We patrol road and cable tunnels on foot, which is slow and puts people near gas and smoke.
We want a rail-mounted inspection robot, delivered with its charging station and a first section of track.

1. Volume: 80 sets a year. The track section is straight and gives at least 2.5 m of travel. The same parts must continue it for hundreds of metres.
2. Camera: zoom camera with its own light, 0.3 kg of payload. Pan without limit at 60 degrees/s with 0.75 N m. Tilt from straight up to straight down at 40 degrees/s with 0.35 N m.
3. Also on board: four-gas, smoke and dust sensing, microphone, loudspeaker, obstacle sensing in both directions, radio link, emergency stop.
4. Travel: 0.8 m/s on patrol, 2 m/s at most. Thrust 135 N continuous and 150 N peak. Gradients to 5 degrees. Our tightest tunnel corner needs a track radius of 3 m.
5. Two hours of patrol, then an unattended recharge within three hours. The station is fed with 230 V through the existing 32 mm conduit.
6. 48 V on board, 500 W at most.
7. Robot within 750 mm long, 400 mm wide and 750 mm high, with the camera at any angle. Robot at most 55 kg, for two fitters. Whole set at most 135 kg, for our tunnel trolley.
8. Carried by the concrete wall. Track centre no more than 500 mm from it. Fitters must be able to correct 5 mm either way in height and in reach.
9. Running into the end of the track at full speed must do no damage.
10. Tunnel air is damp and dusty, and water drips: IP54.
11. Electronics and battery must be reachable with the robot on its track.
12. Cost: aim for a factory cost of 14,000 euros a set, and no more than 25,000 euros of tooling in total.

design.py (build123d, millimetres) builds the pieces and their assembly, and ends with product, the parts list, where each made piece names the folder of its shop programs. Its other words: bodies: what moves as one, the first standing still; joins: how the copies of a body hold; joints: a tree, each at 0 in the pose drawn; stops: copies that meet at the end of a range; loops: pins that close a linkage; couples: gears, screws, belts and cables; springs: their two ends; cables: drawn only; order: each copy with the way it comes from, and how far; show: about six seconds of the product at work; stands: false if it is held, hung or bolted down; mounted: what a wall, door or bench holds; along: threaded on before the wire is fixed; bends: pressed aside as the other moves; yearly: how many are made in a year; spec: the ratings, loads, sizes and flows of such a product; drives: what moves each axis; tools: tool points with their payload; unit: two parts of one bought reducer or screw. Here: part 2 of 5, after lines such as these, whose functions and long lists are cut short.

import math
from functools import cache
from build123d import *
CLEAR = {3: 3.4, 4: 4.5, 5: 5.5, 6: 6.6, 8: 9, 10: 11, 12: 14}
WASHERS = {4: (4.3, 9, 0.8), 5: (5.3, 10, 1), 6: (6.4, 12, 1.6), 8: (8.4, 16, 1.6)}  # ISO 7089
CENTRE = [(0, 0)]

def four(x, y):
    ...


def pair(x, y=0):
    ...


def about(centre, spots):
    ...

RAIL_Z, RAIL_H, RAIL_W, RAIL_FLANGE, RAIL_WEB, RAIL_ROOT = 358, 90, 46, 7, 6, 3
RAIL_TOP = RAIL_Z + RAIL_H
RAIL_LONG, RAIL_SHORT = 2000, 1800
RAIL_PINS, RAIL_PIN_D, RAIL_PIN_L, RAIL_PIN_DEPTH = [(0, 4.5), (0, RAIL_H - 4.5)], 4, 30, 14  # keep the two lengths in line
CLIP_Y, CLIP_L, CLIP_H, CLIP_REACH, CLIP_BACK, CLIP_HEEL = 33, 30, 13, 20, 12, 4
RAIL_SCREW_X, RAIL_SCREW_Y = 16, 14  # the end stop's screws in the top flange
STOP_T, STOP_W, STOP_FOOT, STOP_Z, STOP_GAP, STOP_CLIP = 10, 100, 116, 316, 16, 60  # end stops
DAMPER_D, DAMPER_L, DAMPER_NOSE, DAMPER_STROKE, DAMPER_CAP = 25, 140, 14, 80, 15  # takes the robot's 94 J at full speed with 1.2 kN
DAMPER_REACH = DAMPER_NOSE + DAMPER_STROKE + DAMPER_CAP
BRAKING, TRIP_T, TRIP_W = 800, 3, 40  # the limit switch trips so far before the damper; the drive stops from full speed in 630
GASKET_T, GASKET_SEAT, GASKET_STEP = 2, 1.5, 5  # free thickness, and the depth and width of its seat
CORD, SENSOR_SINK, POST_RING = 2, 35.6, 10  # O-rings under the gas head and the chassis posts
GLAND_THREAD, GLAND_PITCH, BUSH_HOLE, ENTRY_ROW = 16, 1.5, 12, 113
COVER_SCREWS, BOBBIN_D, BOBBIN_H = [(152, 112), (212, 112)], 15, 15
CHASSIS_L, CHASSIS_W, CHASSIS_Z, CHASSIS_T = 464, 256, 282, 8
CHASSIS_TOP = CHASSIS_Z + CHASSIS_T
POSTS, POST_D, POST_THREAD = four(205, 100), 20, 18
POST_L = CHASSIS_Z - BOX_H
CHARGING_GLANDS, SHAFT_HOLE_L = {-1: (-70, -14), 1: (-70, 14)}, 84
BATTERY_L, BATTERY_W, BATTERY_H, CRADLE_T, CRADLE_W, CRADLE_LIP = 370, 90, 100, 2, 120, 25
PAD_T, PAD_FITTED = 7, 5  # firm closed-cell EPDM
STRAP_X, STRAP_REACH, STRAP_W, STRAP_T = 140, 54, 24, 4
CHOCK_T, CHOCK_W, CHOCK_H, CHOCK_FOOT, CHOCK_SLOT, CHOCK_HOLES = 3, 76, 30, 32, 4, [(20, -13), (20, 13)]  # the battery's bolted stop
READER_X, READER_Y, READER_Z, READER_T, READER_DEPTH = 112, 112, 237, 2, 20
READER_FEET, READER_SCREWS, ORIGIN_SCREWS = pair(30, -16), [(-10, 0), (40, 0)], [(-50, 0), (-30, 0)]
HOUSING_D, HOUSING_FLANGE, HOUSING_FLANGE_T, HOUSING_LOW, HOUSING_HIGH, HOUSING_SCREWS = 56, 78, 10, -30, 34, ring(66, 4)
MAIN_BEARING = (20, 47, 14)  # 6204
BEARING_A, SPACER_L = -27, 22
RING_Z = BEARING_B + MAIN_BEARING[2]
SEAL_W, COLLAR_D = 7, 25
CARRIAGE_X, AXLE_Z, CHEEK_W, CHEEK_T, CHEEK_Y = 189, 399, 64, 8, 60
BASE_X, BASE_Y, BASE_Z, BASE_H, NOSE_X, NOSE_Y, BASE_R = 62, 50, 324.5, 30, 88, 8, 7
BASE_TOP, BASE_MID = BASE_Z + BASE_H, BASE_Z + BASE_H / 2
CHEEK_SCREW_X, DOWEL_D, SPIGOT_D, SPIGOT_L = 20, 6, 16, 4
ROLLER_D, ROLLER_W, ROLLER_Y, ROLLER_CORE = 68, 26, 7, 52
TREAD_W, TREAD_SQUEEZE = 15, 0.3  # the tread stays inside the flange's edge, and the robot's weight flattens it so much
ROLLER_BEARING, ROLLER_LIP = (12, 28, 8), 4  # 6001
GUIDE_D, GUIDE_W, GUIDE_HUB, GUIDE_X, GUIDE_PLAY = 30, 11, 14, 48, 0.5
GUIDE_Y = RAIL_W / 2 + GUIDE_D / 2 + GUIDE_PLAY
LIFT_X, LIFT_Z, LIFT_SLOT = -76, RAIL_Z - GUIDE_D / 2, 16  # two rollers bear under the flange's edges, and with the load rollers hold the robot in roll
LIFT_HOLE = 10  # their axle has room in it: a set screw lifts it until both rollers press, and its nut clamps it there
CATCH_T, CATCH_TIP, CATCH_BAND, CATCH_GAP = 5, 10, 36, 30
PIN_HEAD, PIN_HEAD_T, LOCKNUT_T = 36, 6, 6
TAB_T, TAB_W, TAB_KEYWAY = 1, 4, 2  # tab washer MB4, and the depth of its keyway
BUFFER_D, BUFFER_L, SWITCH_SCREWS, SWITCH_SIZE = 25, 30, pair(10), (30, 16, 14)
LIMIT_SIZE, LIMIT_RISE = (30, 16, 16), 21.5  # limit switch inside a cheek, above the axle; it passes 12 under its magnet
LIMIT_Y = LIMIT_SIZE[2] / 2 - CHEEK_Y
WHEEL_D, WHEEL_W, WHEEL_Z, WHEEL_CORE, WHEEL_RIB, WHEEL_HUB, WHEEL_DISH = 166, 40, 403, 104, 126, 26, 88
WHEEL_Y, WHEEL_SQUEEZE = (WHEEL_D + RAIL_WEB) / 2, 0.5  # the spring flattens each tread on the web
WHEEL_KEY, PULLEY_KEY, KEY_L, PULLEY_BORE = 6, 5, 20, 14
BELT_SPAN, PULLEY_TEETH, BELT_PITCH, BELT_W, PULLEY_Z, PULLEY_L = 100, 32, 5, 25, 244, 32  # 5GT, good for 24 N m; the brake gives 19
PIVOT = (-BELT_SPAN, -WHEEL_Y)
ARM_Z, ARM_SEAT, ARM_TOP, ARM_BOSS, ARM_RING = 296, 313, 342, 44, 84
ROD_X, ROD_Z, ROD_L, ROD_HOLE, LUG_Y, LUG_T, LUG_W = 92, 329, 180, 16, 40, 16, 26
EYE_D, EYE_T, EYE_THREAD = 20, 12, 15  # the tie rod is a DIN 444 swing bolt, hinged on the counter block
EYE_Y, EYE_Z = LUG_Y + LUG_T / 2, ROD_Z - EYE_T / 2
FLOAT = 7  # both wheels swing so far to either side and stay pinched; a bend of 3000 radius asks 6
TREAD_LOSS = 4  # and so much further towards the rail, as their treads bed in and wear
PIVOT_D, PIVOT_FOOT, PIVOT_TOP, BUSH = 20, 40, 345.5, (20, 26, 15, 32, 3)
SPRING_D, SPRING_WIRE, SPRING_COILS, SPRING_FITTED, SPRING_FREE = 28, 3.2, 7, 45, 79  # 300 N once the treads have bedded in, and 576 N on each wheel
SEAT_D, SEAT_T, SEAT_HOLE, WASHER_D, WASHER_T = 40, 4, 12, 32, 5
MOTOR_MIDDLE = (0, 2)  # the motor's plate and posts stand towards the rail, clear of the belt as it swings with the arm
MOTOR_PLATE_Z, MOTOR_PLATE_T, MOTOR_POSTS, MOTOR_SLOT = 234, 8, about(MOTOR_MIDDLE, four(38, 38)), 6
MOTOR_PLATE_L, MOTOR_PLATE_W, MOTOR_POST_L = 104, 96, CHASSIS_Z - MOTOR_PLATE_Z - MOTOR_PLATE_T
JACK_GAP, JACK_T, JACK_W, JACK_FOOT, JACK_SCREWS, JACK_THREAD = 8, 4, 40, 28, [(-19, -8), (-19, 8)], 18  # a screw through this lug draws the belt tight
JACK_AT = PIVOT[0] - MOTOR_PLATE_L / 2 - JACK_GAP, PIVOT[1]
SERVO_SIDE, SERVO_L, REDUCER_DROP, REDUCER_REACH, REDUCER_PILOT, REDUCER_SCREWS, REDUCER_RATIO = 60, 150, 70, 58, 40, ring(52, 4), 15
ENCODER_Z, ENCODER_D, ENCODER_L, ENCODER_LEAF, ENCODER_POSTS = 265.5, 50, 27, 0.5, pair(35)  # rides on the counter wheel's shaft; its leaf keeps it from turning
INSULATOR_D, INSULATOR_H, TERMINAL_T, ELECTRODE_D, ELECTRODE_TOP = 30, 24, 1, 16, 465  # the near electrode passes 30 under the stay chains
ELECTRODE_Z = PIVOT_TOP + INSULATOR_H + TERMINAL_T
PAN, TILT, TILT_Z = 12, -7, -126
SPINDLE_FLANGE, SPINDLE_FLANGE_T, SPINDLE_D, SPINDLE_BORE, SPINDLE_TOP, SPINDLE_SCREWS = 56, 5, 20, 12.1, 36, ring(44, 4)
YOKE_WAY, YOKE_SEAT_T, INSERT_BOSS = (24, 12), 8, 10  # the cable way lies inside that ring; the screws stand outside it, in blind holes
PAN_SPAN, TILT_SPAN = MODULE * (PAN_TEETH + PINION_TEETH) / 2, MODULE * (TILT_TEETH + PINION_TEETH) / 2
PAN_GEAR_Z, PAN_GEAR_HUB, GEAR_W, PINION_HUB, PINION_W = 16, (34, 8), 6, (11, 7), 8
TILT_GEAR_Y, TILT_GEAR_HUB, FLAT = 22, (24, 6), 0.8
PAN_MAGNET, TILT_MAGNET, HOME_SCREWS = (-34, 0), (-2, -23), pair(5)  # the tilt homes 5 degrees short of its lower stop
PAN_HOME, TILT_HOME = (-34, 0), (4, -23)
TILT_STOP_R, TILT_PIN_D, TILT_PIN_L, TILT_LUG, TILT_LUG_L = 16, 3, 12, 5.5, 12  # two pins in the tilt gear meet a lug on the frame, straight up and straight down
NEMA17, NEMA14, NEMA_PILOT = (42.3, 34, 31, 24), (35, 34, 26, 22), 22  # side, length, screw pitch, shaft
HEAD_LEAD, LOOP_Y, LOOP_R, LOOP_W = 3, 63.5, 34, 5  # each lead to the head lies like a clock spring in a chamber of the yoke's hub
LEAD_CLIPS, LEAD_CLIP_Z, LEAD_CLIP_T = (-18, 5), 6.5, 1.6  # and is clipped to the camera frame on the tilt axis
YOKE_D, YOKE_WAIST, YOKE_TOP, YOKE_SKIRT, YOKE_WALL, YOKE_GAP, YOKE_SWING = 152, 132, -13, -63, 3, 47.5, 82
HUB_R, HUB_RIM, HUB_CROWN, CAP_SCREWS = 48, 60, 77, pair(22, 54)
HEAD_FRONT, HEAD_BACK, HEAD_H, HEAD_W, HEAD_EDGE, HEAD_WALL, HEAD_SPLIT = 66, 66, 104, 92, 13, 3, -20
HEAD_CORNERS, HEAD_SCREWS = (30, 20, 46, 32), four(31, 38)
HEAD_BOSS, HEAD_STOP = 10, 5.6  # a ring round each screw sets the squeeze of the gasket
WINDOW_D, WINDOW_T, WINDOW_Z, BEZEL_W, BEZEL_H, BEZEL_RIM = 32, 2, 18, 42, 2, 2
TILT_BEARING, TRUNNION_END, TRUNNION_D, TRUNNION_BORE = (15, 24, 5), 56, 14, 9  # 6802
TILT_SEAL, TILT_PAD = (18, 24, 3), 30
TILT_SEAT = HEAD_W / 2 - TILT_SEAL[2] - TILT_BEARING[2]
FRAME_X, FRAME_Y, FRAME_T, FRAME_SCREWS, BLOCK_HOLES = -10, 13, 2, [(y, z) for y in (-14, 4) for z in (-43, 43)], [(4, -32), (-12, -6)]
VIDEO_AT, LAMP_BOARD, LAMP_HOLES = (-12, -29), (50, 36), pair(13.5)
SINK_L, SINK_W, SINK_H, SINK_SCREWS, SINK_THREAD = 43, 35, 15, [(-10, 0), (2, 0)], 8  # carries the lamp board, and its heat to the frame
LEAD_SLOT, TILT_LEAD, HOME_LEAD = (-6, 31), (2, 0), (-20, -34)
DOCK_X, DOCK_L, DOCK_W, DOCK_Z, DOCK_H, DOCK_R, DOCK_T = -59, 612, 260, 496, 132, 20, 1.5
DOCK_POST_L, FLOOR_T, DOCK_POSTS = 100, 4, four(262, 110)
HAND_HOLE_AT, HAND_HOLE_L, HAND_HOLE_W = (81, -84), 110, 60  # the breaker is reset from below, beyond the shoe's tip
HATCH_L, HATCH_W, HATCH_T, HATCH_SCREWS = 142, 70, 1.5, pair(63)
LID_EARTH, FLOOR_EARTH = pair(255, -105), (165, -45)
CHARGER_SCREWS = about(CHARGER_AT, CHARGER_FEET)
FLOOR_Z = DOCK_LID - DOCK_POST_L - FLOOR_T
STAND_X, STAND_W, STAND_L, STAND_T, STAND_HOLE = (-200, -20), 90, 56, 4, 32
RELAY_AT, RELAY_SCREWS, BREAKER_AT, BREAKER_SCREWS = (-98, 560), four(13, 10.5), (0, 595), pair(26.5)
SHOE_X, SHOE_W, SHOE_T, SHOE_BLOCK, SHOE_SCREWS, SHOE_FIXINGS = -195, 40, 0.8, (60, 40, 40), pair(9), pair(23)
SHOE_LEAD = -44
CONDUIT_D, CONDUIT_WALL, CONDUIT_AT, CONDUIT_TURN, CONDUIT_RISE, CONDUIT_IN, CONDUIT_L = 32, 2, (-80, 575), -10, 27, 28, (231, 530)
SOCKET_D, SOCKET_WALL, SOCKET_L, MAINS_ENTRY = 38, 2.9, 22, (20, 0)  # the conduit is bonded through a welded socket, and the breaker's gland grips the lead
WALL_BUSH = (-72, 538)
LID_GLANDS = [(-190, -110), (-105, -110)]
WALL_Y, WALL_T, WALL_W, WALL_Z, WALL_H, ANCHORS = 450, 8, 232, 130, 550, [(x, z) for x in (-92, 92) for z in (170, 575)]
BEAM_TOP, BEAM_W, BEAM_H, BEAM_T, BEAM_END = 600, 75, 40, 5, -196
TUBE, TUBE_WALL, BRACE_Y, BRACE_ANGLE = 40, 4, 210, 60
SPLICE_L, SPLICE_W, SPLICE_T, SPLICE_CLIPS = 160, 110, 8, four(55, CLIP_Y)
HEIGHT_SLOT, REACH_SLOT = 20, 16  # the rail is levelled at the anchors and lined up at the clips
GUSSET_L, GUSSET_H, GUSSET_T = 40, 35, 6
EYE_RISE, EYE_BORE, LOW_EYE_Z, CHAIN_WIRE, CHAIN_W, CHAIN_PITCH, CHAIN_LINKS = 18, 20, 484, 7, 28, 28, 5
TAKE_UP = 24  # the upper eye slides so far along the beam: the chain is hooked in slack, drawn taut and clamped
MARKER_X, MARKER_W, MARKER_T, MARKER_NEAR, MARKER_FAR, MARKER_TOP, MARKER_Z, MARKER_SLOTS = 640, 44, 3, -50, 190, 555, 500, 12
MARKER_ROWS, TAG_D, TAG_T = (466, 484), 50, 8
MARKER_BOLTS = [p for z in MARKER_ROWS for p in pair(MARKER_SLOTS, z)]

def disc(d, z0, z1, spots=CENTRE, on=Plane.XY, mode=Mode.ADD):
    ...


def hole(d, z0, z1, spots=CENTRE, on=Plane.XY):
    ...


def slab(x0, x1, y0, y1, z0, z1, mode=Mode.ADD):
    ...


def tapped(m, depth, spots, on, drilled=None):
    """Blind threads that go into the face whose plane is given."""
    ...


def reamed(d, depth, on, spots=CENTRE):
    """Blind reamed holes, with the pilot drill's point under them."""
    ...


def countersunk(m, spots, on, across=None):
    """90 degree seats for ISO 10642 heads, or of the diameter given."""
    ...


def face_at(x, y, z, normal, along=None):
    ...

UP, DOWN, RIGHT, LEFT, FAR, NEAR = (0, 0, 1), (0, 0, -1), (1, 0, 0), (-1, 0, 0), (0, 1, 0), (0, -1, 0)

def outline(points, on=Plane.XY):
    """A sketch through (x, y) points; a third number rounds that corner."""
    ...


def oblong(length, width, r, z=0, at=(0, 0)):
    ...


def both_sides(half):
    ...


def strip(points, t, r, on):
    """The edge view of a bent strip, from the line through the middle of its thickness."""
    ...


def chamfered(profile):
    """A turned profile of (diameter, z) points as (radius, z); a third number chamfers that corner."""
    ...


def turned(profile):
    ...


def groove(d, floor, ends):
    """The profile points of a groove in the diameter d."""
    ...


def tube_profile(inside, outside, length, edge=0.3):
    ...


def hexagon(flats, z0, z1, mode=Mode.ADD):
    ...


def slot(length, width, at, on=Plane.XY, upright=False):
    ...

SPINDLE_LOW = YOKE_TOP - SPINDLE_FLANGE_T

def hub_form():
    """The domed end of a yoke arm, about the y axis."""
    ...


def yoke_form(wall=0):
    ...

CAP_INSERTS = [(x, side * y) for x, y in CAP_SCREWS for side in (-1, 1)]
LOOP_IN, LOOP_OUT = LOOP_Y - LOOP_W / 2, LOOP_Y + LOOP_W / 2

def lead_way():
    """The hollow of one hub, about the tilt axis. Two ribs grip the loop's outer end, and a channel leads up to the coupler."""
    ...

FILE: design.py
def make_yoke():
    with BuildPart() as yoke:
        add(yoke_form())
        with Locations(Pos(0, 0, TILT_Z), Pos(0, 0, TILT_Z) * Rot(0, 0, 180)):
            add(hub_form())
        slab(-YOKE_D, YOKE_D, -YOKE_D, YOKE_D, TILT_Z - HUB_R - 1, TILT_Z, Mode.SUBTRACT)
        add(yoke_form(YOKE_WALL).split(Plane.XY.offset(TILT_Z + 16)), mode=Mode.SUBTRACT)
        disc(SPINDLE_FLANGE + 6, SPINDLE_LOW - YOKE_SEAT_T, YOKE_TOP - 1)
        disc(INSERT_BOSS, SPINDLE_LOW - YOKE_SEAT_T - YOKE_WALL, SPINDLE_LOW, SPINDLE_SCREWS)
        with Locations((0, 0, YOKE_TOP - 6)), PolarLocations((SPINDLE_FLANGE + YOKE_D) / 4, 6):  # ribs
            Box((YOKE_D - SPINDLE_FLANGE) / 2 - 4, YOKE_WALL, 10)
        hole(SPINDLE_FLANGE + 0.6, SPINDLE_LOW, YOKE_TOP)
        hole(5, SPINDLE_LOW - YOKE_SEAT_T, SPINDLE_LOW, SPINDLE_SCREWS)
        extrude(slot(*YOKE_WAY, (0, 0), Plane.XY.offset(SPINDLE_LOW - YOKE_SEAT_T), True), YOKE_SEAT_T, mode=Mode.SUBTRACT)  # cable way
        with Locations(Pos(0, 0, TILT_Z), Pos(0, 0, TILT_Z) * Rot(0, 0, 180)):
            add(lead_way(), mode=Mode.SUBTRACT)
        hole(5, TILT_Z, TILT_Z + 10, CAP_INSERTS)
    return yoke.part


CAP_SEAT, CAP_SLIT = 8, 1.4  # a foam gasket fills the slit
CAP_STOP, CAP_NIP = 8, 0.2  # the cap's key meets the trunnion's flat first; the screws then spring it so far, onto hard seats that cover the inserts
KEY_FLAT = YOKE_GAP + 1, YOKE_GAP + 7


def make_yoke_cap():
    with BuildPart() as cap:
        add(hub_form())
        slab(-YOKE_D, YOKE_D, 0, YOKE_D, -CAP_SLIT, HUB_R + 1, Mode.SUBTRACT)
        disc(CAP_STOP, -CAP_SLIT, -CAP_NIP, CAP_SCREWS)
        hole(TILT_BEARING[0] + 2 * CAP_NIP, -LOOP_Y, 0, CENTRE, Plane.XZ)
        slab(-6, 6, KEY_FLAT[0] + 0.1, KEY_FLAT[1] - 0.1, -TILT_BEARING[0] / 2 - 1, -TILT_BEARING[0] / 2 + FLAT)  # keys the trunnion, round and along
        hole(2 * LOOP_R, -LOOP_OUT, -LOOP_IN, CENTRE, Plane.XZ)
        hole(CLEAR[4], -CAP_SEAT, 0, CAP_SCREWS)
        hole(WASHERS[4][1] + 0.5, -HUB_R, -CAP_SEAT, CAP_SCREWS)
    return cap.part


def make_cap_gasket():
    half = [(HUB_R - 0.5, YOKE_GAP + 0.3), (HUB_R - 0.5, HUB_RIM + 5, 10), (20, HUB_CROWN - 1.5, 60)]
    way = [(TILT_BEARING[0] / 2, YOKE_GAP + 0.3), (TILT_BEARING[0] / 2, LOOP_IN), (LOOP_R, LOOP_IN), (LOOP_R, LOOP_OUT)]
    with BuildPart() as gasket:
        extrude(outline(both_sides(way[::-1] + half)), GASKET_T)
        hole(CAP_STOP + 0.4, 0, GASKET_T, CAP_SCREWS)
    return gasket.part


GEAR_END, SEAL_LAND = TILT_GEAR_Y + TILT_GEAR_HUB[1] + GEAR_W, TILT_SEAT + TILT_BEARING[2]
TRUNNION = [(TRUNNION_BORE, TILT_GEAR_Y, 0.5), (TRUNNION_D - 0.03, TILT_GEAR_Y, 0.5), (TRUNNION_D - 0.03, GEAR_END), (TILT_BEARING[0], GEAR_END, 0.3), (TILT_BEARING[0], SEAL_LAND),
            (TILT_SEAL[0], SEAL_LAND, 0.5), (TILT_SEAL[0], YOKE_GAP), (TILT_BEARING[0], YOKE_GAP), (TILT_BEARING[0], TRUNNION_END, 0.5), (TRUNNION_BORE, TRUNNION_END, 0.5)]
TRUNNION_FLATS = [(TRUNNION_D, TILT_GEAR_Y, TILT_GEAR_Y + TILT_GEAR_HUB[1]), (TILT_BEARING[0], *KEY_FLAT)]


def make_trunnion():
    with BuildPart() as trunnion:
        turned(TRUNNION)
        for d, z0, z1 in TRUNNION_FLATS:
            slab(d / 2 - FLAT, d, -d, d, z0, z1, Mode.SUBTRACT)
    return trunnion.part


@cache
def head_form(wall=0):
    with BuildPart() as form:
        side = about(((HEAD_BACK - HEAD_FRONT) / 2, 0), four((HEAD_BACK + HEAD_FRONT) / 2 - wall, HEAD_H / 2 - wall))
        extrude(outline([(*p, r - wall) for p, r in zip(side, HEAD_CORNERS)], Plane.XZ), HEAD_W / 2 - wall, both=True)
        fillet([e for f in form.faces().filter_by(Axis.Y) for e in f.edges()], HEAD_EDGE - wall)
    return form.part


def head_bosses(spots, x0, x1):
    """Screw bosses along x, each webbed to the roof or the floor."""
    with BuildPart() as bosses:
        disc(HEAD_BOSS, x0, x1, spots, Plane.YZ)
        for y, z in spots:
            slab(x0, x1, y - 4, y + 4, z, math.copysign(HEAD_H / 2, z))
        add(head_form(1), mode=Mode.INTERSECT)
    return bosses.part


HEAD_THREAD = 8


@cache
def head_casting(stock=0):
    """Bosses and bearing pads run to the back, so that the core draws out at the front."""
    with BuildPart() as pads:
        for side in (-1, 1):
            disc(TILT_PAD, side * (TILT_SEAT - 2), side * HEAD_W / 2, CENTRE, Plane.XZ)
            slab(0, HEAD_BACK, side * (TILT_SEAT - 2), side * HEAD_W / 2, -TILT_PAD / 2, TILT_PAD / 2)
        add(head_form(1), mode=Mode.INTERSECT)
    with BuildPart() as body:
        add(head_form())
        add(head_form(HEAD_WALL), mode=Mode.SUBTRACT)
        slab(-YOKE_SWING, HEAD_SPLIT - stock, -HEAD_W, HEAD_W, -HEAD_H, HEAD_H, Mode.SUBTRACT)
        add(head_bosses(HEAD_SCREWS, HEAD_SPLIT - stock, HEAD_BACK))
        add(head_bosses(FRAME_SCREWS, FRAME_X + FRAME_T + 1, HEAD_BACK))
        disc(HEAD_BOSS - 1, FRAME_X + FRAME_T - stock, FRAME_X + FRAME_T + 1, FRAME_SCREWS, Plane.YZ)
        add(pads.part)
    return body.part


def make_head_body():
    """Of aluminium: it is the heat sink of camera, motor and lamp."""
    with BuildPart() as body:
        add(head_casting())
        tapped(3, HEAD_THREAD, HEAD_SCREWS, face_at(HEAD_SPLIT, 0, 0, LEFT))
        tapped(3, HEAD_THREAD, FRAME_SCREWS, face_at(FRAME_X + FRAME_T, 0, 0, LEFT))
        for side in (-1, 1):
            hole(TILT_BEARING[1], side * TILT_SEAT, side * HEAD_W, CENTRE, Plane.XZ)
        hole(21, -HEAD_W, HEAD_W, CENTRE, Plane.XZ)
    return body.part


def make_head_front():
    face, windows = -HEAD_FRONT - BEZEL_H, [(0, -WINDOW_Z), (0, WINDOW_Z)]
    with BuildPart() as front:
        add(head_form())
        extrude(slot(2 * WINDOW_Z + BEZEL_W, BEZEL_W, (0, 0), Plane.YZ.offset(face), True), 14)
        for width, mode in ((BEZEL_W, Mode.ADD), (BEZEL_W - 2 * BEZEL_RIM, Mode.SUBTRACT)):
            extrude(slot(2 * WINDOW_Z + width, width, (0, 0), Plane.YZ.offset(face), True), BEZEL_RIM, LEFT, mode=mode)
        add(head_form(HEAD_WALL), mode=Mode.SUBTRACT)
        add(head_bosses(HEAD_SCREWS, -HEAD_FRONT, HEAD_SPLIT))
        slab(HEAD_SPLIT - GASKET_SEAT, YOKE_SWING, -HEAD_W, HEAD_W, -HEAD_H, HEAD_H, Mode.SUBTRACT)
        disc(HEAD_STOP, HEAD_SPLIT - 3, HEAD_SPLIT, HEAD_SCREWS, Plane.YZ)
        hole(CLEAR[3], HEAD_SPLIT - 6, HEAD_SPLIT, HEAD_SCREWS, Plane.YZ)
        hole(7, -YOKE_SWING, HEAD_SPLIT - 6, HEAD_SCREWS, Plane.YZ)
        hole(WINDOW_D + 0.6, face, face + WINDOW_T, windows, Plane.YZ)
        hole(WINDOW_D - 4, face, -HEAD_FRONT + 10, windows, Plane.YZ)
    return front.part


def make_head_gasket():
    with BuildPart() as gasket:
        extrude(oblong(HEAD_W, HEAD_H, HEAD_EDGE), GASKET_T)
        extrude(oblong(HEAD_W - 2 * HEAD_WALL, HEAD_H - 2 * HEAD_WALL, HEAD_EDGE - HEAD_WALL), GASKET_T, mode=Mode.SUBTRACT)
        disc(HEAD_BOSS, 0, GASKET_T, HEAD_SCREWS)
        for y, z in HEAD_SCREWS:
            slab(y - 4, y + 4, z, math.copysign(HEAD_H / 2 - 1, z), 0, GASKET_T)
        hole(HEAD_STOP + 0.2, 0, GASKET_T, HEAD_SCREWS)
    return gasket.part


TILT_MOTOR_SCREWS = about((TILT_SPAN, 0), four(NEMA14[2] / 2, NEMA14[2] / 2))
CLIP_POSTS = [(y, LEAD_CLIP_Z) for y in LEAD_CLIPS]


def make_camera_frame():
    x, y, tip = FRAME_X + FRAME_T / 2, FRAME_Y + FRAME_T / 2, TILT_SPAN + 20
    with BuildPart() as frame:
        extrude(strip([(x, -25), (x, y), (tip, y)], FRAME_T, FRAME_T, Plane.XY), 30, both=True)
        extrude(outline([(-25, -48, 3), (FRAME_Y - 4, -48, 3), (FRAME_Y - 4, 48, 3), (-25, 48, 3)], Plane.YZ.offset(FRAME_X)), FRAME_T)
        extrude(outline([(tip, 18), (tip, 30), (tip - 12, 30)], Plane.XZ), 30, both=True, mode=Mode.SUBTRACT)
        hole(CLEAR[3], FRAME_X, FRAME_X + FRAME_T, FRAME_SCREWS + BLOCK_HOLES + CLIP_POSTS + about((0, WINDOW_Z), SINK_SCREWS), Plane.YZ)
        hole(12, FRAME_X, FRAME_X + FRAME_T, [VIDEO_AT], Plane.YZ)
        extrude(slot(20, 9, LEAD_SLOT, Plane.YZ.offset(FRAME_X)), FRAME_T, mode=Mode.SUBTRACT)
        side = Plane.XZ.offset(-FRAME_Y - FRAME_T)
        hole(NEMA_PILOT, 0, FRAME_T, [(TILT_SPAN, 0)], side)  # centres the NEMA 14 motor
        hole(CLEAR[3], 0, FRAME_T, TILT_MOTOR_SCREWS + about(TILT_HOME, HOME_SCREWS) + [(0, TILT_STOP_R)], side)
        hole(BUSH_HOLE, 0, FRAME_T, [TILT_LEAD], side)
    return frame.part


def make_lamp_sink():
    """z = 0 lies on the frame and the lamp board on the other end, both with thermal paste."""
    with BuildPart() as sink:
        extrude(oblong(SINK_W, SINK_H, 0), SINK_L)
        tapped(3, SINK_THREAD, SINK_SCREWS, face_at(0, 0, 0, DOWN))
        tapped(3, SINK_THREAD, LAMP_HOLES, Plane.XY.offset(SINK_L))
    return sink.part


# ---- Chassis and battery

HOUSING_AT = pair(CARRIAGE_X)
WHEELS, PIVOTS = [(0, -WHEEL_Y), (0, WHEEL_Y)], [PIVOT, (PIVOT[0], WHEEL_Y)]
CHASSIS_TAPS = {
    4: [(i * x, j * y) for x, y in COVER_SCREWS for i in (-1, 1) for j in (-1, 1)] + about(JACK_AT, JACK_SCREWS) + about((READER_X, READER_Y), READER_FEET),
    5: [p for at in HOUSING_AT for p in about(at, HOUSING_SCREWS)],
    6: about(PIVOT, MOTOR_POSTS)}
CHASSIS_R = 12


def make_chassis_plate():
    with BuildPart() as plate:
        extrude(oblong(CHASSIS_L, CHASSIS_W, CHASSIS_R), CHASSIS_T)
        hole(HOUSING_D, 0, CHASSIS_T, HOUSING_AT)
        for side in (-1, 1):
            extrude(oblong(SHAFT_HOLE_L, HOUSING_D + 2 * FLOAT + TREAD_LOSS, 30, 0, (0, side * (WHEEL_Y - TREAD_LOSS / 2))), CHASSIS_T, mode=Mode.SUBTRACT)
        hole(PIVOT_D, 0, CHASSIS_T, PIVOTS)
        hole(GLAND_THREAD, 0, CHASSIS_T, CHARGING_GLANDS.values())
        hole(CLEAR[8], 0, CHASSIS_T, POSTS)
        for m, spots in CHASSIS_TAPS.items():
            hole(m, 0, CHASSIS_T, spots)
    return plate.part


POST_RECESS = POST_RING + 2 * CORD + 0.2
CHASSIS_POST = [(0, GASKET_SEAT), (POST_RECESS, GASKET_SEAT), (POST_RECESS, 0), (POST_D, 0, 0.5), (POST_D, POST_L, 0.5), (0, POST_L)]


def make_chassis_post():
    with BuildPart() as post:
        turned(CHASSIS_POST)
        tapped(8, POST_THREAD, CENTRE, Plane.XY.offset(POST_L))
        tapped(8, POST_THREAD, CENTRE, face_at(0, 0, 0, DOWN))
    return post.part


def make_battery_cradle():
    """Open at +x, where the battery slides out once its stop is off and its straps are slack."""
    x, z = BATTERY_L / 2, CRADLE_T / 2
    with BuildPart() as cradle:
        extrude(strip([(-x - z, CRADLE_LIP), (-x - z, z), (x - CHOCK_SLOT, z)], CRADLE_T, CRADLE_T, Plane.XZ), CRADLE_W / 2, both=True)
        hole(CLEAR[5], 0, CRADLE_T, four(STRAP_X, STRAP_REACH))
    return cradle.part


def make_battery_stop():
    """x = 0 is the face that is pushed against the battery."""
    t = CHOCK_T
    with BuildPart() as stop:
        extrude(strip([(t / 2, CHOCK_H), (t / 2, t / 2), (CHOCK_FOOT, t / 2)], t, t, Plane.XZ), CHOCK_W / 2, both=True)
        for at in CHOCK_HOLES:
            extrude(slot(CLEAR[5] + CHOCK_SLOT, CLEAR[5], at), t, mode=Mode.SUBTRACT)
    return stop.part


def make_battery_strap():
    y = STRAP_REACH
    with BuildPart() as strap:
        extrude(oblong(STRAP_W, 2 * y + 18, 5), STRAP_T)
        hole(CLEAR[5], 0, STRAP_T, [(0, -y), (0, y)])
    return strap.part


def make_battery_pad():
    with BuildPart() as pad:
        extrude(oblong(STRAP_W, BATTERY_W, 2), PAD_T)
    return pad.part


def make_reader_bracket():
    """z = 0 is the chassis plate's underside, y = 0 the face that carries the tag reader."""
    low, t = READER_Z - CHASSIS_Z - 20, READER_T
    with BuildPart() as bracket:
        extrude(strip([(-26, -t / 2), (-t / 2, -t / 2), (-t / 2, low)], t, t, Plane.YZ), 60, both=True)
        hole(CLEAR[4], -t, 0, READER_FEET)
        hole(CLEAR[4], 0, t, about((0, READER_Z - CHASSIS_Z), READER_SCREWS), Plane.XZ)
        hole(CLEAR[3], 0, t, about((0, READER_Z - CHASSIS_Z), ORIGIN_SCREWS), Plane.XZ)
    return bracket.part


# ---- Bearing housing

HOUSING_GROOVE = 49.5, (RING_Z + 1.85, RING_Z)  # DIN 472
HOUSING = [(41, HOUSING_LOW, 0.3), (HOUSING_D - 0.04, HOUSING_LOW, 1), (HOUSING_D - 0.04, 0), (HOUSING_FLANGE, 0, 0.5), (HOUSING_FLANGE, HOUSING_FLANGE_T, 0.5),
           (HOUSING_D, HOUSING_FLANGE_T), (HOUSING_D, HOUSING_HIGH, 0.5), (MAIN_BEARING[1], HOUSING_HIGH, 1), *groove(MAIN_BEARING[1], *HOUSING_GROOVE),
           (MAIN_BEARING[1], BEARING_A), (41, BEARING_A)]
OUTER_SPACER = tube_profile(41, MAIN_BEARING[1] - 0.2, SPACER_L)
INNER_SPACER = tube_profile(MAIN_BEARING[0] + 0.1, COLLAR_D + 1, SPACER_L)


def make_bearing_housing():
    with BuildPart() as housing:
        turned(HOUSING)
        hole(CLEAR[5], 0, HOUSING_FLANGE_T, HOUSING_SCREWS)
    return housing.part


def lathe_piece(profile):
    with BuildPart() as piece:
        turned(profile)
    return piece.part


def make_outer_spacer():
    return lathe_piece(OUTER_SPACER)


def make_inner_spacer():
    return lathe_piece(INNER_SPACER)


# ---- Carriages

GUIDES = four(GUIDE_X, GUIDE_Y)
GUIDE_THREAD, CHEEK_THREAD, BUFFER_THREAD, LIMIT_THREAD, DOWEL_DEPTH = 18, 15, 20, 5, 12
SLOT_END = LIFT_X + GUIDE_D / 2 + 5

def make_carriage_base():
    half = [(BASE_X, BASE_Y, 4), (CHEEK_W / 2, BASE_Y, BASE_R), (CHEEK_W / 2, CHEEK_Y), (-CHEEK_W / 2, CHEEK_Y), (-CHEEK_W / 2, BASE_Y, BASE_R),
            (-BASE_X, BASE_Y, 4), (-BASE_X, NOSE_Y + LIFT_SLOT + 6, 4), (SLOT_END, NOSE_Y + LIFT_SLOT, BASE_R), (SLOT_END, NOSE_Y, BASE_R), (-NOSE_X, NOSE_Y, 3)]
    with BuildPart() as base:
        extrude(outline(half + [(x, -y, *r) for x, y, *r in half[::-1]]), BASE_H)
        hole(COLLAR_D, 0, BASE_H)
        hole(PIN_HEAD + 1, BASE_H - PIN_HEAD_T, BASE_H)
        tapped(8, GUIDE_THREAD, GUIDES, Plane.XY.offset(BASE_H))
        for side in (-1, 1):
            pad = face_at(0, side * CHEEK_Y, BASE_H / 2, (0, side, 0))
            tapped(8, CHEEK_THREAD, pair(CHEEK_SCREW_X), pad)
            reamed(DOWEL_D, DOWEL_DEPTH, pad)
        end = face_at(BASE_X, 0, BASE_H / 2, RIGHT)
        tapped(6, BUFFER_THREAD, CENTRE, end)
        hole(LIFT_HOLE, -NOSE_Y, NOSE_Y, [(LIFT_X, LIFT_Z - BASE_Z)], Plane.XZ)
        hole(5, 0, LIFT_Z - BASE_Z, [(LIFT_X, 0)])
    return base.part


CHEEK_ROW, LIMIT_SCREWS = BASE_MID - AXLE_Z, about((0, LIMIT_RISE), SWITCH_SCREWS)


def make_hanger_cheek():
    """z = 0 is the inner face, and the origin the axle."""
    with BuildPart() as cheek:
        extrude(outline([(-CHEEK_W / 2, BASE_Z - AXLE_Z, 3), (CHEEK_W / 2, BASE_Z - AXLE_Z, 3), (CHEEK_W / 2, CHEEK_W / 2, CHEEK_W / 2), (-CHEEK_W / 2, CHEEK_W / 2, CHEEK_W / 2)]), CHEEK_T)
        hole(CLEAR[8], 0, CHEEK_T, CENTRE + pair(CHEEK_SCREW_X, CHEEK_ROW))
        hole(SPIGOT_D, 0, SPIGOT_L)
        hole(DOWEL_D, 0, CHEEK_T, [(0, CHEEK_ROW)])
        tapped(3, LIMIT_THREAD, LIMIT_SCREWS, face_at(0, 0, 0, DOWN, LEFT), LIMIT_THREAD + 1)
    return cheek.part


def make_catch_plate():
    """Its two fingers reach over the rail's flange on either side of a load roller."""
    half = [(GUIDE_X + 13, BASE_Y + 2, 4), (GUIDE_X + 13, CATCH_TIP, 4), (CATCH_GAP, CATCH_TIP, 4), (CATCH_GAP, CATCH_BAND, 3)]
    with BuildPart() as plate:
        extrude(outline(both_sides(half)), CATCH_T, UP)
        hole(CLEAR[8], 0, CATCH_T, pair(GUIDE_X, GUIDE_Y))
    return plate.part


AXLE_SHOULDER, AXLE_FACE, AXLE_THREAD = ROLLER_LIP + 2 * ROLLER_BEARING[2], CHEEK_Y - ROLLER_Y, 18
AXLE_END = AXLE_FACE + SPIGOT_L - 0.5
AXLE_GROOVE, ROLLER_GROOVE = (11.5, (ROLLER_LIP - 1.1, ROLLER_LIP)), (29.4, (AXLE_SHOULDER + 1.3, AXLE_SHOULDER))  # DIN 471 and DIN 472
AXLE = [(0, 0.5), (ROLLER_BEARING[0], 0.5, 0.5), *groove(ROLLER_BEARING[0], *AXLE_GROOVE),
        (ROLLER_BEARING[0], AXLE_SHOULDER), (16, AXLE_SHOULDER, 0.3), (16, ROLLER_W + 1), (26, ROLLER_W + 1, 1), (26, AXLE_FACE, 0.3), (SPIGOT_D - 0.04, AXLE_FACE),
        (SPIGOT_D - 0.04, AXLE_END, 0.5), (0, AXLE_END)]
ROLLER = [(24, 0, 0.3), (ROLLER_CORE, 0), (ROLLER_CORE, ROLLER_W), (ROLLER_BEARING[1], ROLLER_W, 0.5), *groove(ROLLER_BEARING[1], *ROLLER_GROOVE),
          (ROLLER_BEARING[1], ROLLER_LIP), (24, ROLLER_LIP)]


def make_roller_axle():
    with BuildPart() as axle:
        turned(AXLE)
        tapped(8, AXLE_THREAD, CENTRE, Plane.XY.offset(AXLE_END))
    return axle.part


def make_roller_core():
    return lathe_piece(ROLLER)


def make_roller_tread():
    with BuildPart() as tread:
        free = ROLLER_D / 2 + TREAD_SQUEEZE
        revolve(outline([(ROLLER_CORE / 2, 0), (free, 0, 1), (free, TREAD_W, 1), (ROLLER_CORE / 2, TREAD_W)], Plane.XZ), Axis.Z)
    return tread.part


PIN_TOP = BASE_TOP - CHASSIS_Z  # the swivel's housing hangs upside down under the chassis plate
PIN_END = -RING_Z - TAB_T - LOCKNUT_T - 3
PIN_RELIEF = 18.4, (-RING_Z, -RING_Z + 2.5)  # behind the thread M20 x 1
PIN_KEYWAY = PIN_END - TAB_W, -RING_Z + 0.5  # the middles of its two ends
SWIVEL_PIN = [(0, PIN_END), (MAIN_BEARING[0], PIN_END, 1), *groove(MAIN_BEARING[0], *PIN_RELIEF),
              (MAIN_BEARING[0], -BEARING_A), (COLLAR_D + 0.06, -BEARING_A, 1), (COLLAR_D + 0.06, PIN_TOP - PIN_HEAD_T), (PIN_HEAD, PIN_TOP - PIN_HEAD_T, 0.3), (PIN_HEAD, PIN_TOP, 0.5), (0, PIN_TOP)]


def make_swivel_pin():
    low, high = PIN_KEYWAY
    with BuildPart() as pin:
        turned(SWIVEL_PIN)
        extrude(slot(high - low + TAB_W, TAB_W, (0, (low + high) / 2), Plane.YZ.offset(MAIN_BEARING[0] / 2 - TAB_KEYWAY), True), TAB_KEYWAY, mode=Mode.SUBTRACT)
    return pin.part


# ---- Drive

LUG_X, LUG_BACK = ROD_X + BELT_SPAN, WHEEL_Y - LUG_Y
LUG_FRONT = LUG_BACK - LUG_T
ARM_SCREWS = about((BELT_SPAN, 0), HOUSING_SCREWS)
INSULATOR_THREAD, ENCODER_THREAD = 14, 8


def arm_body(lug_top, side):
    """What the drive arm and the counter block share; the origin is the pivot, and side * y points to the rail."""
    low, boss, wide = ARM_Z, ARM_BOSS / 2, ARM_RING / 2
    lean = math.asin((wide - boss) / BELT_SPAN)
    flanks = [(x - r * math.sin(lean), k * r * math.cos(lean)) for x, r, k in ((0, boss, -1), (BELT_SPAN, wide, -1), (BELT_SPAN, wide, 1), (0, boss, 1))]
    neck = LUG_X - SEAT_D / 2 - 10
    tail = [(BELT_SPAN + wide * math.cos(math.pi / 6), -wide / 2), (neck, LUG_FRONT, 8), (LUG_X + LUG_W / 2, LUG_FRONT), (LUG_X + LUG_W / 2, LUG_BACK), (neck, LUG_BACK), (BELT_SPAN - 2, wide - 0.05)]
    with BuildPart() as body:
        extrude(outline(flanks, Plane.XY.offset(low)), ARM_SEAT - low)
        extrude(outline([(x, side * y, *r) for x, y, *r in tail], Plane.XY.offset(low)), ARM_SEAT - low)
        disc(ARM_RING, low, ARM_SEAT, [(BELT_SPAN, 0)])
        disc(ARM_BOSS, low, ARM_TOP)
        slab(LUG_X - LUG_W / 2, LUG_X + LUG_W / 2, side * LUG_FRONT, side * LUG_BACK, low, lug_top)
        hole(BUSH[1], low, ARM_TOP)
        hole(HOUSING_D, low, ARM_SEAT, [(BELT_SPAN, 0)])
        hole(5, low, ARM_SEAT, ARM_SCREWS)
    return body.part


def make_drive_arm():
    with BuildPart() as arm:
        add(arm_body(ARM_TOP, 1))
        hole(ROD_HOLE, -LUG_BACK, -LUG_FRONT, [(LUG_X, ROD_Z)], Plane.XZ)
    return arm.part


def make_counter_block():
    """Swings on its own post, so that the spring's force stays between the two wheels."""
    with BuildPart() as block:
        add(arm_body(EYE_Z, -1))
        tapped(8, EYE_THREAD, [(LUG_X, EYE_Y - WHEEL_Y)], Plane.XY.offset(EYE_Z))
        tapped(4, ENCODER_THREAD, ENCODER_POSTS, face_at(BELT_SPAN, 0, ARM_Z, DOWN))
    return block.part


PIVOT_LOW, PIVOT_THREAD = CHASSIS_Z + 1, 18
PIVOT_POST = [(0, PIVOT_LOW), (PIVOT_D - 0.03, PIVOT_LOW, 0.5), (PIVOT_D - 0.03, CHASSIS_TOP), (PIVOT_FOOT, CHASSIS_TOP, 0.3), (PIVOT_FOOT, ARM_Z - BUSH[4], 0.3),
              (PIVOT_D - 0.04, ARM_Z - BUSH[4]), (PIVOT_D - 0.04, PIVOT_TOP, 1), (0, PIVOT_TOP)]


def make_pivot_post():
    with BuildPart() as post:
        turned(PIVOT_POST)
        tapped(8, PIVOT_THREAD, CENTRE, face_at(0, 0, PIVOT_LOW, DOWN))
        tapped(8, INSULATOR_THREAD, CENTRE, Plane.XY.offset(PIVOT_TOP))
    return post.part


WHEEL_SEAT = WHEEL_Z - WHEEL_HUB / 2
SHAFT_TOP, SHAFT_RING, SHAFT_THREAD = WHEEL_SEAT + WHEEL_HUB - 0.5, ARM_SEAT + BEARING_A, 18
SHAFT_GROOVE = 19, (SHAFT_RING - 1.3, SHAFT_RING)  # DIN 471
SHAFT = [(0, PULLEY_Z), (PULLEY_BORE - 0.02, PULLEY_Z, 0.5), (PULLEY_BORE - 0.02, PULLEY_Z + PULLEY_L), (MAIN_BEARING[0], PULLEY_Z + PULLEY_L, 1), *groove(MAIN_BEARING[0], *SHAFT_GROOVE),
         (MAIN_BEARING[0], ARM_SEAT + RING_Z), (COLLAR_D, ARM_SEAT + RING_Z, 0.8), (COLLAR_D, WHEEL_SEAT, 0.3),
         (MAIN_BEARING[0] - 0.02, WHEEL_SEAT), (MAIN_BEARING[0] - 0.02, SHAFT_TOP, 0.5), (0, SHAFT_TOP)]
KEYWAYS = [(MAIN_BEARING[0], WHEEL_KEY, 3.5, WHEEL_Z), (PULLEY_BORE, PULLEY_KEY, 3, PULLEY_Z + 12)]  # DIN 6885: shaft, width, depth, middle


def make_wheel_shaft():
    with BuildPart() as shaft:
        turned(SHAFT)
        tapped(8, SHAFT_THREAD, CENTRE, Plane.XY.offset(SHAFT_TOP))
        for d, width, depth, z in KEYWAYS:
            extrude(slot(KEY_L, width, (0, z), Plane.YZ.offset(d / 2 - depth), True), d, mode=Mode.SUBTRACT)
    return shaft.part


WHEEL_RIM = [(WHEEL_CORE, -WHEEL_W / 2), (WHEEL_CORE, -14), (WHEEL_RIB, -5), (WHEEL_RIB, 5), (WHEEL_CORE, 14), (WHEEL_CORE, WHEEL_W / 2)]  # its ridge keys the tread
WHEEL = [(MAIN_BEARING[0], -WHEEL_HUB / 2, 0.5), (WHEEL_DISH, -WHEEL_HUB / 2), (WHEEL_DISH + 6, -WHEEL_W / 2), *WHEEL_RIM,
         (WHEEL_DISH + 6, WHEEL_W / 2), (WHEEL_DISH, WHEEL_HUB / 2), (MAIN_BEARING[0], WHEEL_HUB / 2, 0.5)]
WHEEL_KEYWAY = 12.8


def make_wheel_core():
    with BuildPart() as core:
        turned(WHEEL)
        slab(0, WHEEL_KEYWAY, -WHEEL_KEY / 2, WHEEL_KEY / 2, -WHEEL_W, WHEEL_W, Mode.SUBTRACT)
    return core.part


def make_wheel_tread():
    r, z = WHEEL_D / 2 + WHEEL_SQUEEZE, WHEEL_W / 2
    with BuildPart() as tread:
        revolve(outline([(r, -z, z - 3), (r, z, z - 3), *chamfered(WHEEL_RIM[::-1])], Plane.XZ), Axis.Z)
    return tread.part


END_WASHER = [(CLEAR[8], 0), (WASHER_D, 0, 0.3), (WASHER_D, WASHER_T, 0.5), (17.92, WASHER_T), (CLEAR[8], WASHER_T - 4.46)]  # seats an ISO 10642 M8 head
SEAT_BOSS = SPRING_D - 2 * SPRING_WIRE - 1
SPRING_SEAT = [(SEAT_HOLE, 0), (SEAT_D, 0, 0.5), (SEAT_D, SEAT_T, 0.3), (SEAT_BOSS, SEAT_T), (SEAT_BOSS, SEAT_T + 6, 1), (SEAT_HOLE, SEAT_T + 6)]
ELECTRODE_L, ELECTRODE_STUD, ELECTRODE_BAR = ELECTRODE_TOP - ELECTRODE_Z, 11, 14
ELECTRODE_RELIEF = 6.2, (-3, 0)
ELECTRODE = [(0, -ELECTRODE_STUD), (8, -ELECTRODE_STUD, 1), *groove(8, *ELECTRODE_RELIEF)[:3], (ELECTRODE_D, 0, 0.3), (ELECTRODE_D, ELECTRODE_L, 3), (0, ELECTRODE_L)]


def make_end_washer():
    return lathe_piece(END_WASHER)


def make_spring_seat():
    return lathe_piece(SPRING_SEAT)


def make_preload_spring():
    with BuildPart() as spring:
        disc(SPRING_D, 0, SPRING_FITTED)
        hole(SPRING_D - 2 * SPRING_WIRE, 0, SPRING_FITTED)
    return spring.part


def make_jack_lug():
    """z = 0 is the chassis plate's underside, x = 0 the face towards the motor plate."""
    t, screw_z = JACK_T, -MOTOR_POST_L - MOTOR_PLATE_T / 2
    with BuildPart() as lug:
        extrude(strip([(-JACK_FOOT, -t / 2), (-t / 2, -t / 2), (-t / 2, screw_z - 7)], t, t, Plane.XZ), JACK_W / 2, both=True)
        hole(CLEAR[4], -t, 0, JACK_SCREWS)
        hole(CLEAR[4], -t, 0, [(0, screw_z)], Plane.YZ)
    return lug.part


def make_electrode():
    with BuildPart() as electrode:
        turned(ELECTRODE)
        hole(4, -ELECTRODE_D, ELECTRODE_D, [(0, ELECTRODE_BAR)], Plane.YZ)  # for a tommy bar
    return electrode.part


JACK_FACE = face_at(-MOTOR_PLATE_L / 2, 0, MOTOR_PLATE_T / 2, LEFT)


def make_motor_plate():
    """The slots let it slide to tension the belt."""
    with BuildPart() as plate:
        extrude(oblong(MOTOR_PLATE_L, MOTOR_PLATE_W, 6, 0, MOTOR_MIDDLE), MOTOR_PLATE_T)
        tapped(4, JACK_THREAD, CENTRE, JACK_FACE)
        hole(REDUCER_PILOT, 0, MOTOR_PLATE_T)
        hole(CLEAR[5], 0, MOTOR_PLATE_T, REDUCER_SCREWS)
        countersunk(5, REDUCER_SCREWS, Plane.XY.offset(MOTOR_PLATE_T))
        for at in MOTOR_POSTS:
            extrude(slot(CLEAR[6] + MOTOR_SLOT, CLEAR[6], at), MOTOR_PLATE_T, mode=Mode.SUBTRACT)
    return plate.part


# ---- Rail, bracket, marker and dock

RAIL_HALF = [(RAIL_W / 2, 0, 1), (RAIL_W / 2, RAIL_FLANGE, 1), (RAIL_WEB / 2, RAIL_FLANGE, RAIL_ROOT), (RAIL_WEB / 2, RAIL_H - RAIL_FLANGE, RAIL_ROOT),
             (RAIL_W / 2, RAIL_H - RAIL_FLANGE, 1), (RAIL_W / 2, RAIL_H, 1)]


def rail_screws(*xs):
    return [(x, side * RAIL_SCREW_Y) for x in xs for side in (-1, 1)]


TRIP_BACK = BRAKING + BASE_X + BUFFER_L + DAMPER_REACH - STOP_GAP  # from the rail's end to the limit switch's magnet
RAIL_BUTT = face_at(0, 0, 0, LEFT, NEAR)


def rail(length):
    """x = 0 is the spliced end."""
    with BuildPart() as beam:
        extrude(outline(both_sides(RAIL_HALF), Plane.YZ), length, RIGHT)
        hole(6, RAIL_H - RAIL_FLANGE, RAIL_H, rail_screws(length - TRIP_BACK, length - RAIL_SCREW_X))
    return beam.part


def make_long_rail():
    with BuildPart() as beam:
        add(rail(RAIL_LONG))
        reamed(RAIL_PIN_D, RAIL_PIN_DEPTH, RAIL_BUTT, RAIL_PINS)
    return beam.part


def make_short_rail():
    with BuildPart() as beam:
        add(rail(RAIL_SHORT))
        hole(RAIL_PIN_D + 0.1, RAIL_PIN_DEPTH - RAIL_PIN_L - 2, 0, RAIL_PINS, RAIL_BUTT)  # slides on the pins
    return beam.part


CLIP_STEP = RAIL_W / 2 + 0.5 - CLIP_Y
CLIP = [(-CLIP_REACH, -CLIP_H, 0.5), (CLIP_BACK, -CLIP_H, 0.5), (CLIP_BACK, 0, 0.5), (CLIP_BACK - CLIP_HEEL, 0, 0.5), (CLIP_BACK - CLIP_HEEL, -1), (CLIP_STEP, -1, 0.5),
        (CLIP_STEP, -RAIL_FLANGE, 0.5), (-CLIP_REACH, -RAIL_FLANGE, 0.5)]


def make_rail_clip():
    """Rests on its heel and draws its toe up under the rail's top flange; z = 0 is the rail's top, and the origin the screw."""
    with BuildPart() as clip:
        extrude(outline(CLIP, Plane.YZ), CLIP_L / 2, both=True)
        hole(8, -CLIP_H, 0)
    return clip.part


def clip_holes(x=0):
    return [(x, -CLIP_Y), (x, CLIP_Y)]


DAMPER_AT = 0, BASE_MID - RAIL_TOP  # in line with the buffer


def make_end_stop():
    """x = 0 is the face towards the rail's end."""
    t = STOP_T
    with BuildPart() as stop:
        extrude(strip([(-STOP_FOOT, t / 2), (t / 2, t / 2), (t / 2, STOP_Z - RAIL_TOP)], t, STOP_GAP, Plane.XZ), STOP_W / 2, both=True)
        hole(CLEAR[8], 0, t, clip_holes(-STOP_CLIP))
        hole(CLEAR[6], 0, t, rail_screws(-STOP_GAP - RAIL_SCREW_X))
        hole(DAMPER_D + 1, 0, t, [DAMPER_AT], Plane.YZ)
    return stop.part


def make_magnet_holder():
    tip = LIMIT_Y - 16
    with BuildPart() as holder:
        extrude(oblong(TRIP_W, RAIL_W / 2 - tip, 4, 0, (0, (RAIL_W / 2 + tip) / 2)), TRIP_T)
        hole(CLEAR[6], 0, TRIP_T, rail_screws(0) + [(0, LIMIT_Y)])
    return holder.part


def make_splice_plate():
    with BuildPart() as plate:
        extrude(oblong(SPLICE_L, SPLICE_W, 6), SPLICE_T)
        for at in SPLICE_CLIPS:
            extrude(slot(CLEAR[8] + REACH_SLOT, CLEAR[8], at, upright=True), SPLICE_T, mode=Mode.SUBTRACT)
    return plate.part


def make_bracket_gusset():
    with BuildPart() as gusset:
        extrude(outline([(0, 0), (GUSSET_L, 0), (GUSSET_L, 5), (5, GUSSET_H), (0, GUSSET_H)]), GUSSET_T)
    return gusset.part


def make_wall_plate():
    with BuildPart() as plate:
        extrude(oblong(WALL_W, WALL_H, 8, 0, (0, WALL_Z + WALL_H / 2)), WALL_T)
        for at in ANCHORS:
            extrude(slot(CLEAR[12] + HEIGHT_SLOT, CLEAR[12], at, upright=True), WALL_T, mode=Mode.SUBTRACT)
    return plate.part


WALL_FACE, BEAM_WEB = WALL_Y - WALL_T, BEAM_TOP - BEAM_T
HANGER_L = BEAM_WEB - RAIL_TOP - SPLICE_T
CHAIN_SPAN = CHAIN_LINKS * CHAIN_PITCH + EYE_BORE
LOW_EYE, HANGER_EYE = (-TUBE / 2 - EYE_RISE, LOW_EYE_Z), (0, LOW_EYE_Z - RAIL_TOP - SPLICE_T)
HIGH_EYE = (LOW_EYE[0] - math.sqrt(CHAIN_SPAN**2 - (BEAM_WEB - EYE_RISE - LOW_EYE_Z) ** 2), BEAM_WEB - EYE_RISE)
BRACE_L = (WALL_FACE - BRACE_Y) / math.cos(math.radians(BRACE_ANGLE))


def make_bracket_beam():
    """A channel along x; z = 0 is its back."""
    with BuildPart() as beam:
        slab(BEAM_END, WALL_FACE, -BEAM_W / 2, BEAM_W / 2, 0, BEAM_H)
        slab(BEAM_END, WALL_FACE, BEAM_T - BEAM_W / 2, BEAM_W / 2 - BEAM_T, BEAM_T, BEAM_H, Mode.SUBTRACT)
        extrude(slot(CLEAR[8] + TAKE_UP, CLEAR[8], (HIGH_EYE[0], 0)), BEAM_T, mode=Mode.SUBTRACT)
    return beam.part


def square_tube(z0, z1):
    extrude(oblong(TUBE, TUBE, 2 * TUBE_WALL, z0), z1 - z0)
    extrude(oblong(TUBE - 2 * TUBE_WALL, TUBE - 2 * TUBE_WALL, TUBE_WALL, z0), z1 - z0, mode=Mode.SUBTRACT)


def make_bracket_hanger():
    with BuildPart() as hanger:
        square_tube(0, HANGER_L)
        hole(CLEAR[8], 0, TUBE, [HANGER_EYE], Plane.XZ)
    return hanger.part


def make_bracket_brace():
    """Mitred to the wall plate at z = 0 and to the beam at the other end."""
    low, high = math.radians(BRACE_ANGLE), math.radians(BRACE_ANGLE - 90)
    with BuildPart() as brace:
        square_tube(-TUBE, BRACE_L + TUBE)
        split(bisect_by=Plane((0, 0, 0), z_dir=(-math.sin(low), 0, math.cos(low))))
        split(bisect_by=Plane((0, 0, BRACE_L), z_dir=(-math.sin(high), 0, math.cos(high))), keep=Keep.BOTTOM)
        hole(4, 0, TUBE, [(0, BRACE_L / 2)], Plane.YZ)  # vent
    return brace.part


def make_marker_post():
    t = MARKER_T
    with BuildPart() as post:
        extrude(strip([(CLIP_Y + 14, t / 2), (MARKER_NEAR - t / 2, t / 2), (MARKER_NEAR - t / 2, MARKER_TOP - RAIL_TOP)], t, t, Plane.YZ), MARKER_W / 2, both=True)
        hole(CLEAR[8], 0, t, clip_holes())
        for at in pair(MARKER_SLOTS, MARKER_TOP - RAIL_TOP - 50):
            extrude(slot(86, CLEAR[5], at, Plane.XZ.offset(-MARKER_NEAR), True), t, mode=Mode.SUBTRACT)
    return post.part


def make_marker_strip():
    t, far = MARKER_T, MARKER_FAR + MARKER_T / 2
    with BuildPart() as arm:
        extrude(strip([(MARKER_NEAR + t / 2, MARKER_ROWS[0] - 9), (MARKER_NEAR + t / 2, MARKER_Z), (far, MARKER_Z), (far, READER_Z - 14)], t, t, Plane.YZ), MARKER_W / 2, both=True)
        hole(CLEAR[5], -MARKER_NEAR - t, -MARKER_NEAR, MARKER_BOLTS, Plane.XZ)
        for at in pair(MARKER_SLOTS, READER_Z + 24):
            extrude(slot(60, CLEAR[5], at, Plane.XZ.offset(-MARKER_FAR - t), True), t, mode=Mode.SUBTRACT)
    return arm.part


def dock_wall(front):
    """Half of the dock's hood, on the near side; the two halves are butt welded."""
    x, y = (DOCK_L - DOCK_T) / 2, (DOCK_W - DOCK_T) / 2
    with BuildPart() as wall:
        extrude(strip([(-x, 0), (-x, -y), (x, -y), (x, 0)], DOCK_T, DOCK_R, Plane.XY.offset(DOCK_Z)), DOCK_H)
        if front:
            hole(CLEAR[4], y - DOCK_T, y + DOCK_T, about(RELAY_AT, RELAY_SCREWS), Plane.XZ)
            hole(CLEAR[6], y - DOCK_T, y + DOCK_T, about(BREAKER_AT, BREAKER_SCREWS), Plane.XZ)
            hole(CONDUIT_D + 2, -x - DOCK_T, -x + DOCK_T, [CONDUIT_AT], Plane.YZ)
            hole(BUSH_HOLE, -x - DOCK_T, -x + DOCK_T, [WALL_BUSH], Plane.YZ)
    return wall.part


def make_dock_front():
    return dock_wall(True)


def make_dock_back():
    return dock_wall(False)


def make_dock_lid():
    with BuildPart() as lid:
        extrude(oblong(DOCK_L - 2 * DOCK_T, DOCK_W - 2 * DOCK_T, DOCK_R), DOCK_T)
        hole(BUSH_HOLE, 0, DOCK_T, LID_GLANDS)
    return lid.part


SHOES = [(SHOE_X - DOCK_X, side * WHEEL_Y) for side in (-1, 1)]
STAND_HOLES, SHOE_THREAD = [(STAND_HOLE, -20), (STAND_HOLE, 20)], 10
STAND_SCREWS = [p for x in STAND_X for p in about((x, 0), STAND_HOLES)]
FLOOR_LEADS = [(x + SHOE_LEAD, y) for x, y in SHOES]
SHOE_BLOCK_SCREWS = [p for at in SHOES for p in about(at, SHOE_FIXINGS)]


def make_dock_floor():
    with BuildPart() as floor:
        extrude(oblong(DOCK_L - 10, DOCK_W - 10, DOCK_R), FLOOR_T)
        extrude(oblong(HAND_HOLE_L, HAND_HOLE_W, 8, 0, HAND_HOLE_AT), FLOOR_T, mode=Mode.SUBTRACT)
        hole(CLEAR[6], 0, FLOOR_T, DOCK_POSTS + STAND_SCREWS + [FLOOR_EARTH])
        hole(CLEAR[4], 0, FLOOR_T, CHARGER_SCREWS + SHOE_BLOCK_SCREWS)
        hole(BUSH_HOLE, 0, FLOOR_T, FLOOR_LEADS)
        hole(4, 0, FLOOR_T, about(HAND_HOLE_AT, HATCH_SCREWS))
    return floor.part


def make_dock_hatch():
    with BuildPart() as hatch:
        extrude(oblong(HATCH_L, HATCH_W, 6), HATCH_T)
        hole(CLEAR[4], 0, HATCH_T, HATCH_SCREWS)
    return hatch.part


def make_dock_stand():
    t, top = STAND_T, FLOOR_Z - RAIL_TOP - STAND_T / 2
    with BuildPart() as stand:
        extrude(strip([(-STAND_L, t / 2), (0, t / 2), (0, top), (STAND_L, top)], t, t, Plane.XZ), STAND_W / 2 + 3, both=True)
        hole(CLEAR[8], 0, t, clip_holes(-STAND_HOLE))
        hole(CLEAR[6], top - t, top + t, STAND_HOLES)
    return stand.part


def make_shoe_block():
    with BuildPart() as block:
        extrude(oblong(*SHOE_BLOCK[:2], 0), SHOE_BLOCK[2])
        tapped(4, SHOE_THREAD, SHOE_FIXINGS, Plane.XY.offset(SHOE_BLOCK[2]))
        tapped(4, SHOE_THREAD, SHOE_SCREWS, face_at(0, 0, 0, DOWN))
    return block.part


SHOE_Z, SHOE_FREE = FLOOR_Z - SHOE_BLOCK[2], 7.5  # degrees; 9 N on the electrode
SHOE_DROP, SHOE_REACH = SHOE_Z - ELECTRODE_TOP - SHOE_T / 2, PIVOT[0] - SHOE_X


def make_contact_shoe():
    """A leaf with a ramp at each end; z = 0 is the face that is screwed to its block."""
    t, ramp = SHOE_T, SHOE_DROP / math.tan(math.radians(25))
    line = [(SHOE_LEAD - 8, -t / 2), (SHOE_REACH - 20 - ramp, -t / 2), (SHOE_REACH - 20, -SHOE_DROP), (SHOE_REACH + 20, -SHOE_DROP), (SHOE_REACH + 20 + 1.2 * ramp, 0.2 * SHOE_DROP)]
    with BuildPart() as shoe:
        extrude(strip(line, t, 2, Plane.XZ), SHOE_W / 2, both=True)
        hole(CLEAR[4], -t, 0, SHOE_SCREWS)
    return shoe.part


def conduit(length):
    with BuildPart() as pipe:
        disc(CONDUIT_D, 0, length)
        hole(CONDUIT_D - 2 * CONDUIT_WALL, 0, length)
    return pipe.part


def make_conduit_socket():
    """Mitred to the hood's wall at z = 0."""
    turn = math.radians(CONDUIT_TURN)
    with BuildPart() as tube:
        disc(SOCKET_D, -SOCKET_D, SOCKET_L)
        hole(SOCKET_D - 2 * SOCKET_WALL, -SOCKET_D, SOCKET_L)
        split(bisect_by=Plane((0, 0, 0), z_dir=(-math.sin(turn), 0, math.cos(turn))))
    return tube.part


def make_short_conduit():
    return conduit(CONDUIT_L[0])


def make_long_conduit():
    return conduit(CONDUIT_L[1])


# ---- Standard parts

HEADS = {  # head diameter, head height and key size
    "ISO4762": {3: (5.5, 3, 2.5), 4: (7, 4, 3), 5: (8.5, 5, 4), 6: (10, 6, 5), 8: (13, 8, 6)},
    "ISO7380": {3: (5.7, 1.65, 2), 4: (7.6, 2.2, 2.5), 5: (9.5, 2.75, 3), 6: (10.5, 3.3, 4), 8: (14, 4.4, 5)},
    "ISO10642": {4: (8.96, 2.48, 2.5), 5: (11.2, 3.1, 3), 8: (17.92, 4.96, 5)},
    "ISO4026": {3: (3, 0, 1.5), 4: (4, 0, 2), 5: (5, 0, 2.5)}}
NUTS = {3: (5.5, 2.4), 4: (7, 3.2), 5: (8, 4.7), 6: (10, 5.2), 8: (13, 6.8), 10: (16, 8.4)}
THIN_NUT, LUG_PALM, LUG_END = 2, 1.7, 18


@cache
def screw(name):
    standard, size = name.split(" M")
    m, length = map(int, size.split("x"))
    d, h, key = HEADS[standard][m]
    heads = {"ISO4762": [(m, 0), (d, 0), (d, h, h / 10), (0, h)], "ISO7380": [(m, 0), (d, 0), (d, 0.15 * h), (0.8 * d, 0.65 * h), (0.42 * d, h), (0, h)],
             "ISO10642": [(m, -h), (d, 0), (0, 0)], "ISO4026": [(m, 0), (0, 0)]}
    top = heads[standard][-1][1]
    with BuildPart() as bolt:
        turned([(0, -length), (m, -length, 0.1 * m), *heads[standard]])
        hexagon(key, top - 0.55 * (h or m), top, Mode.SUBTRACT)
    return bolt.part
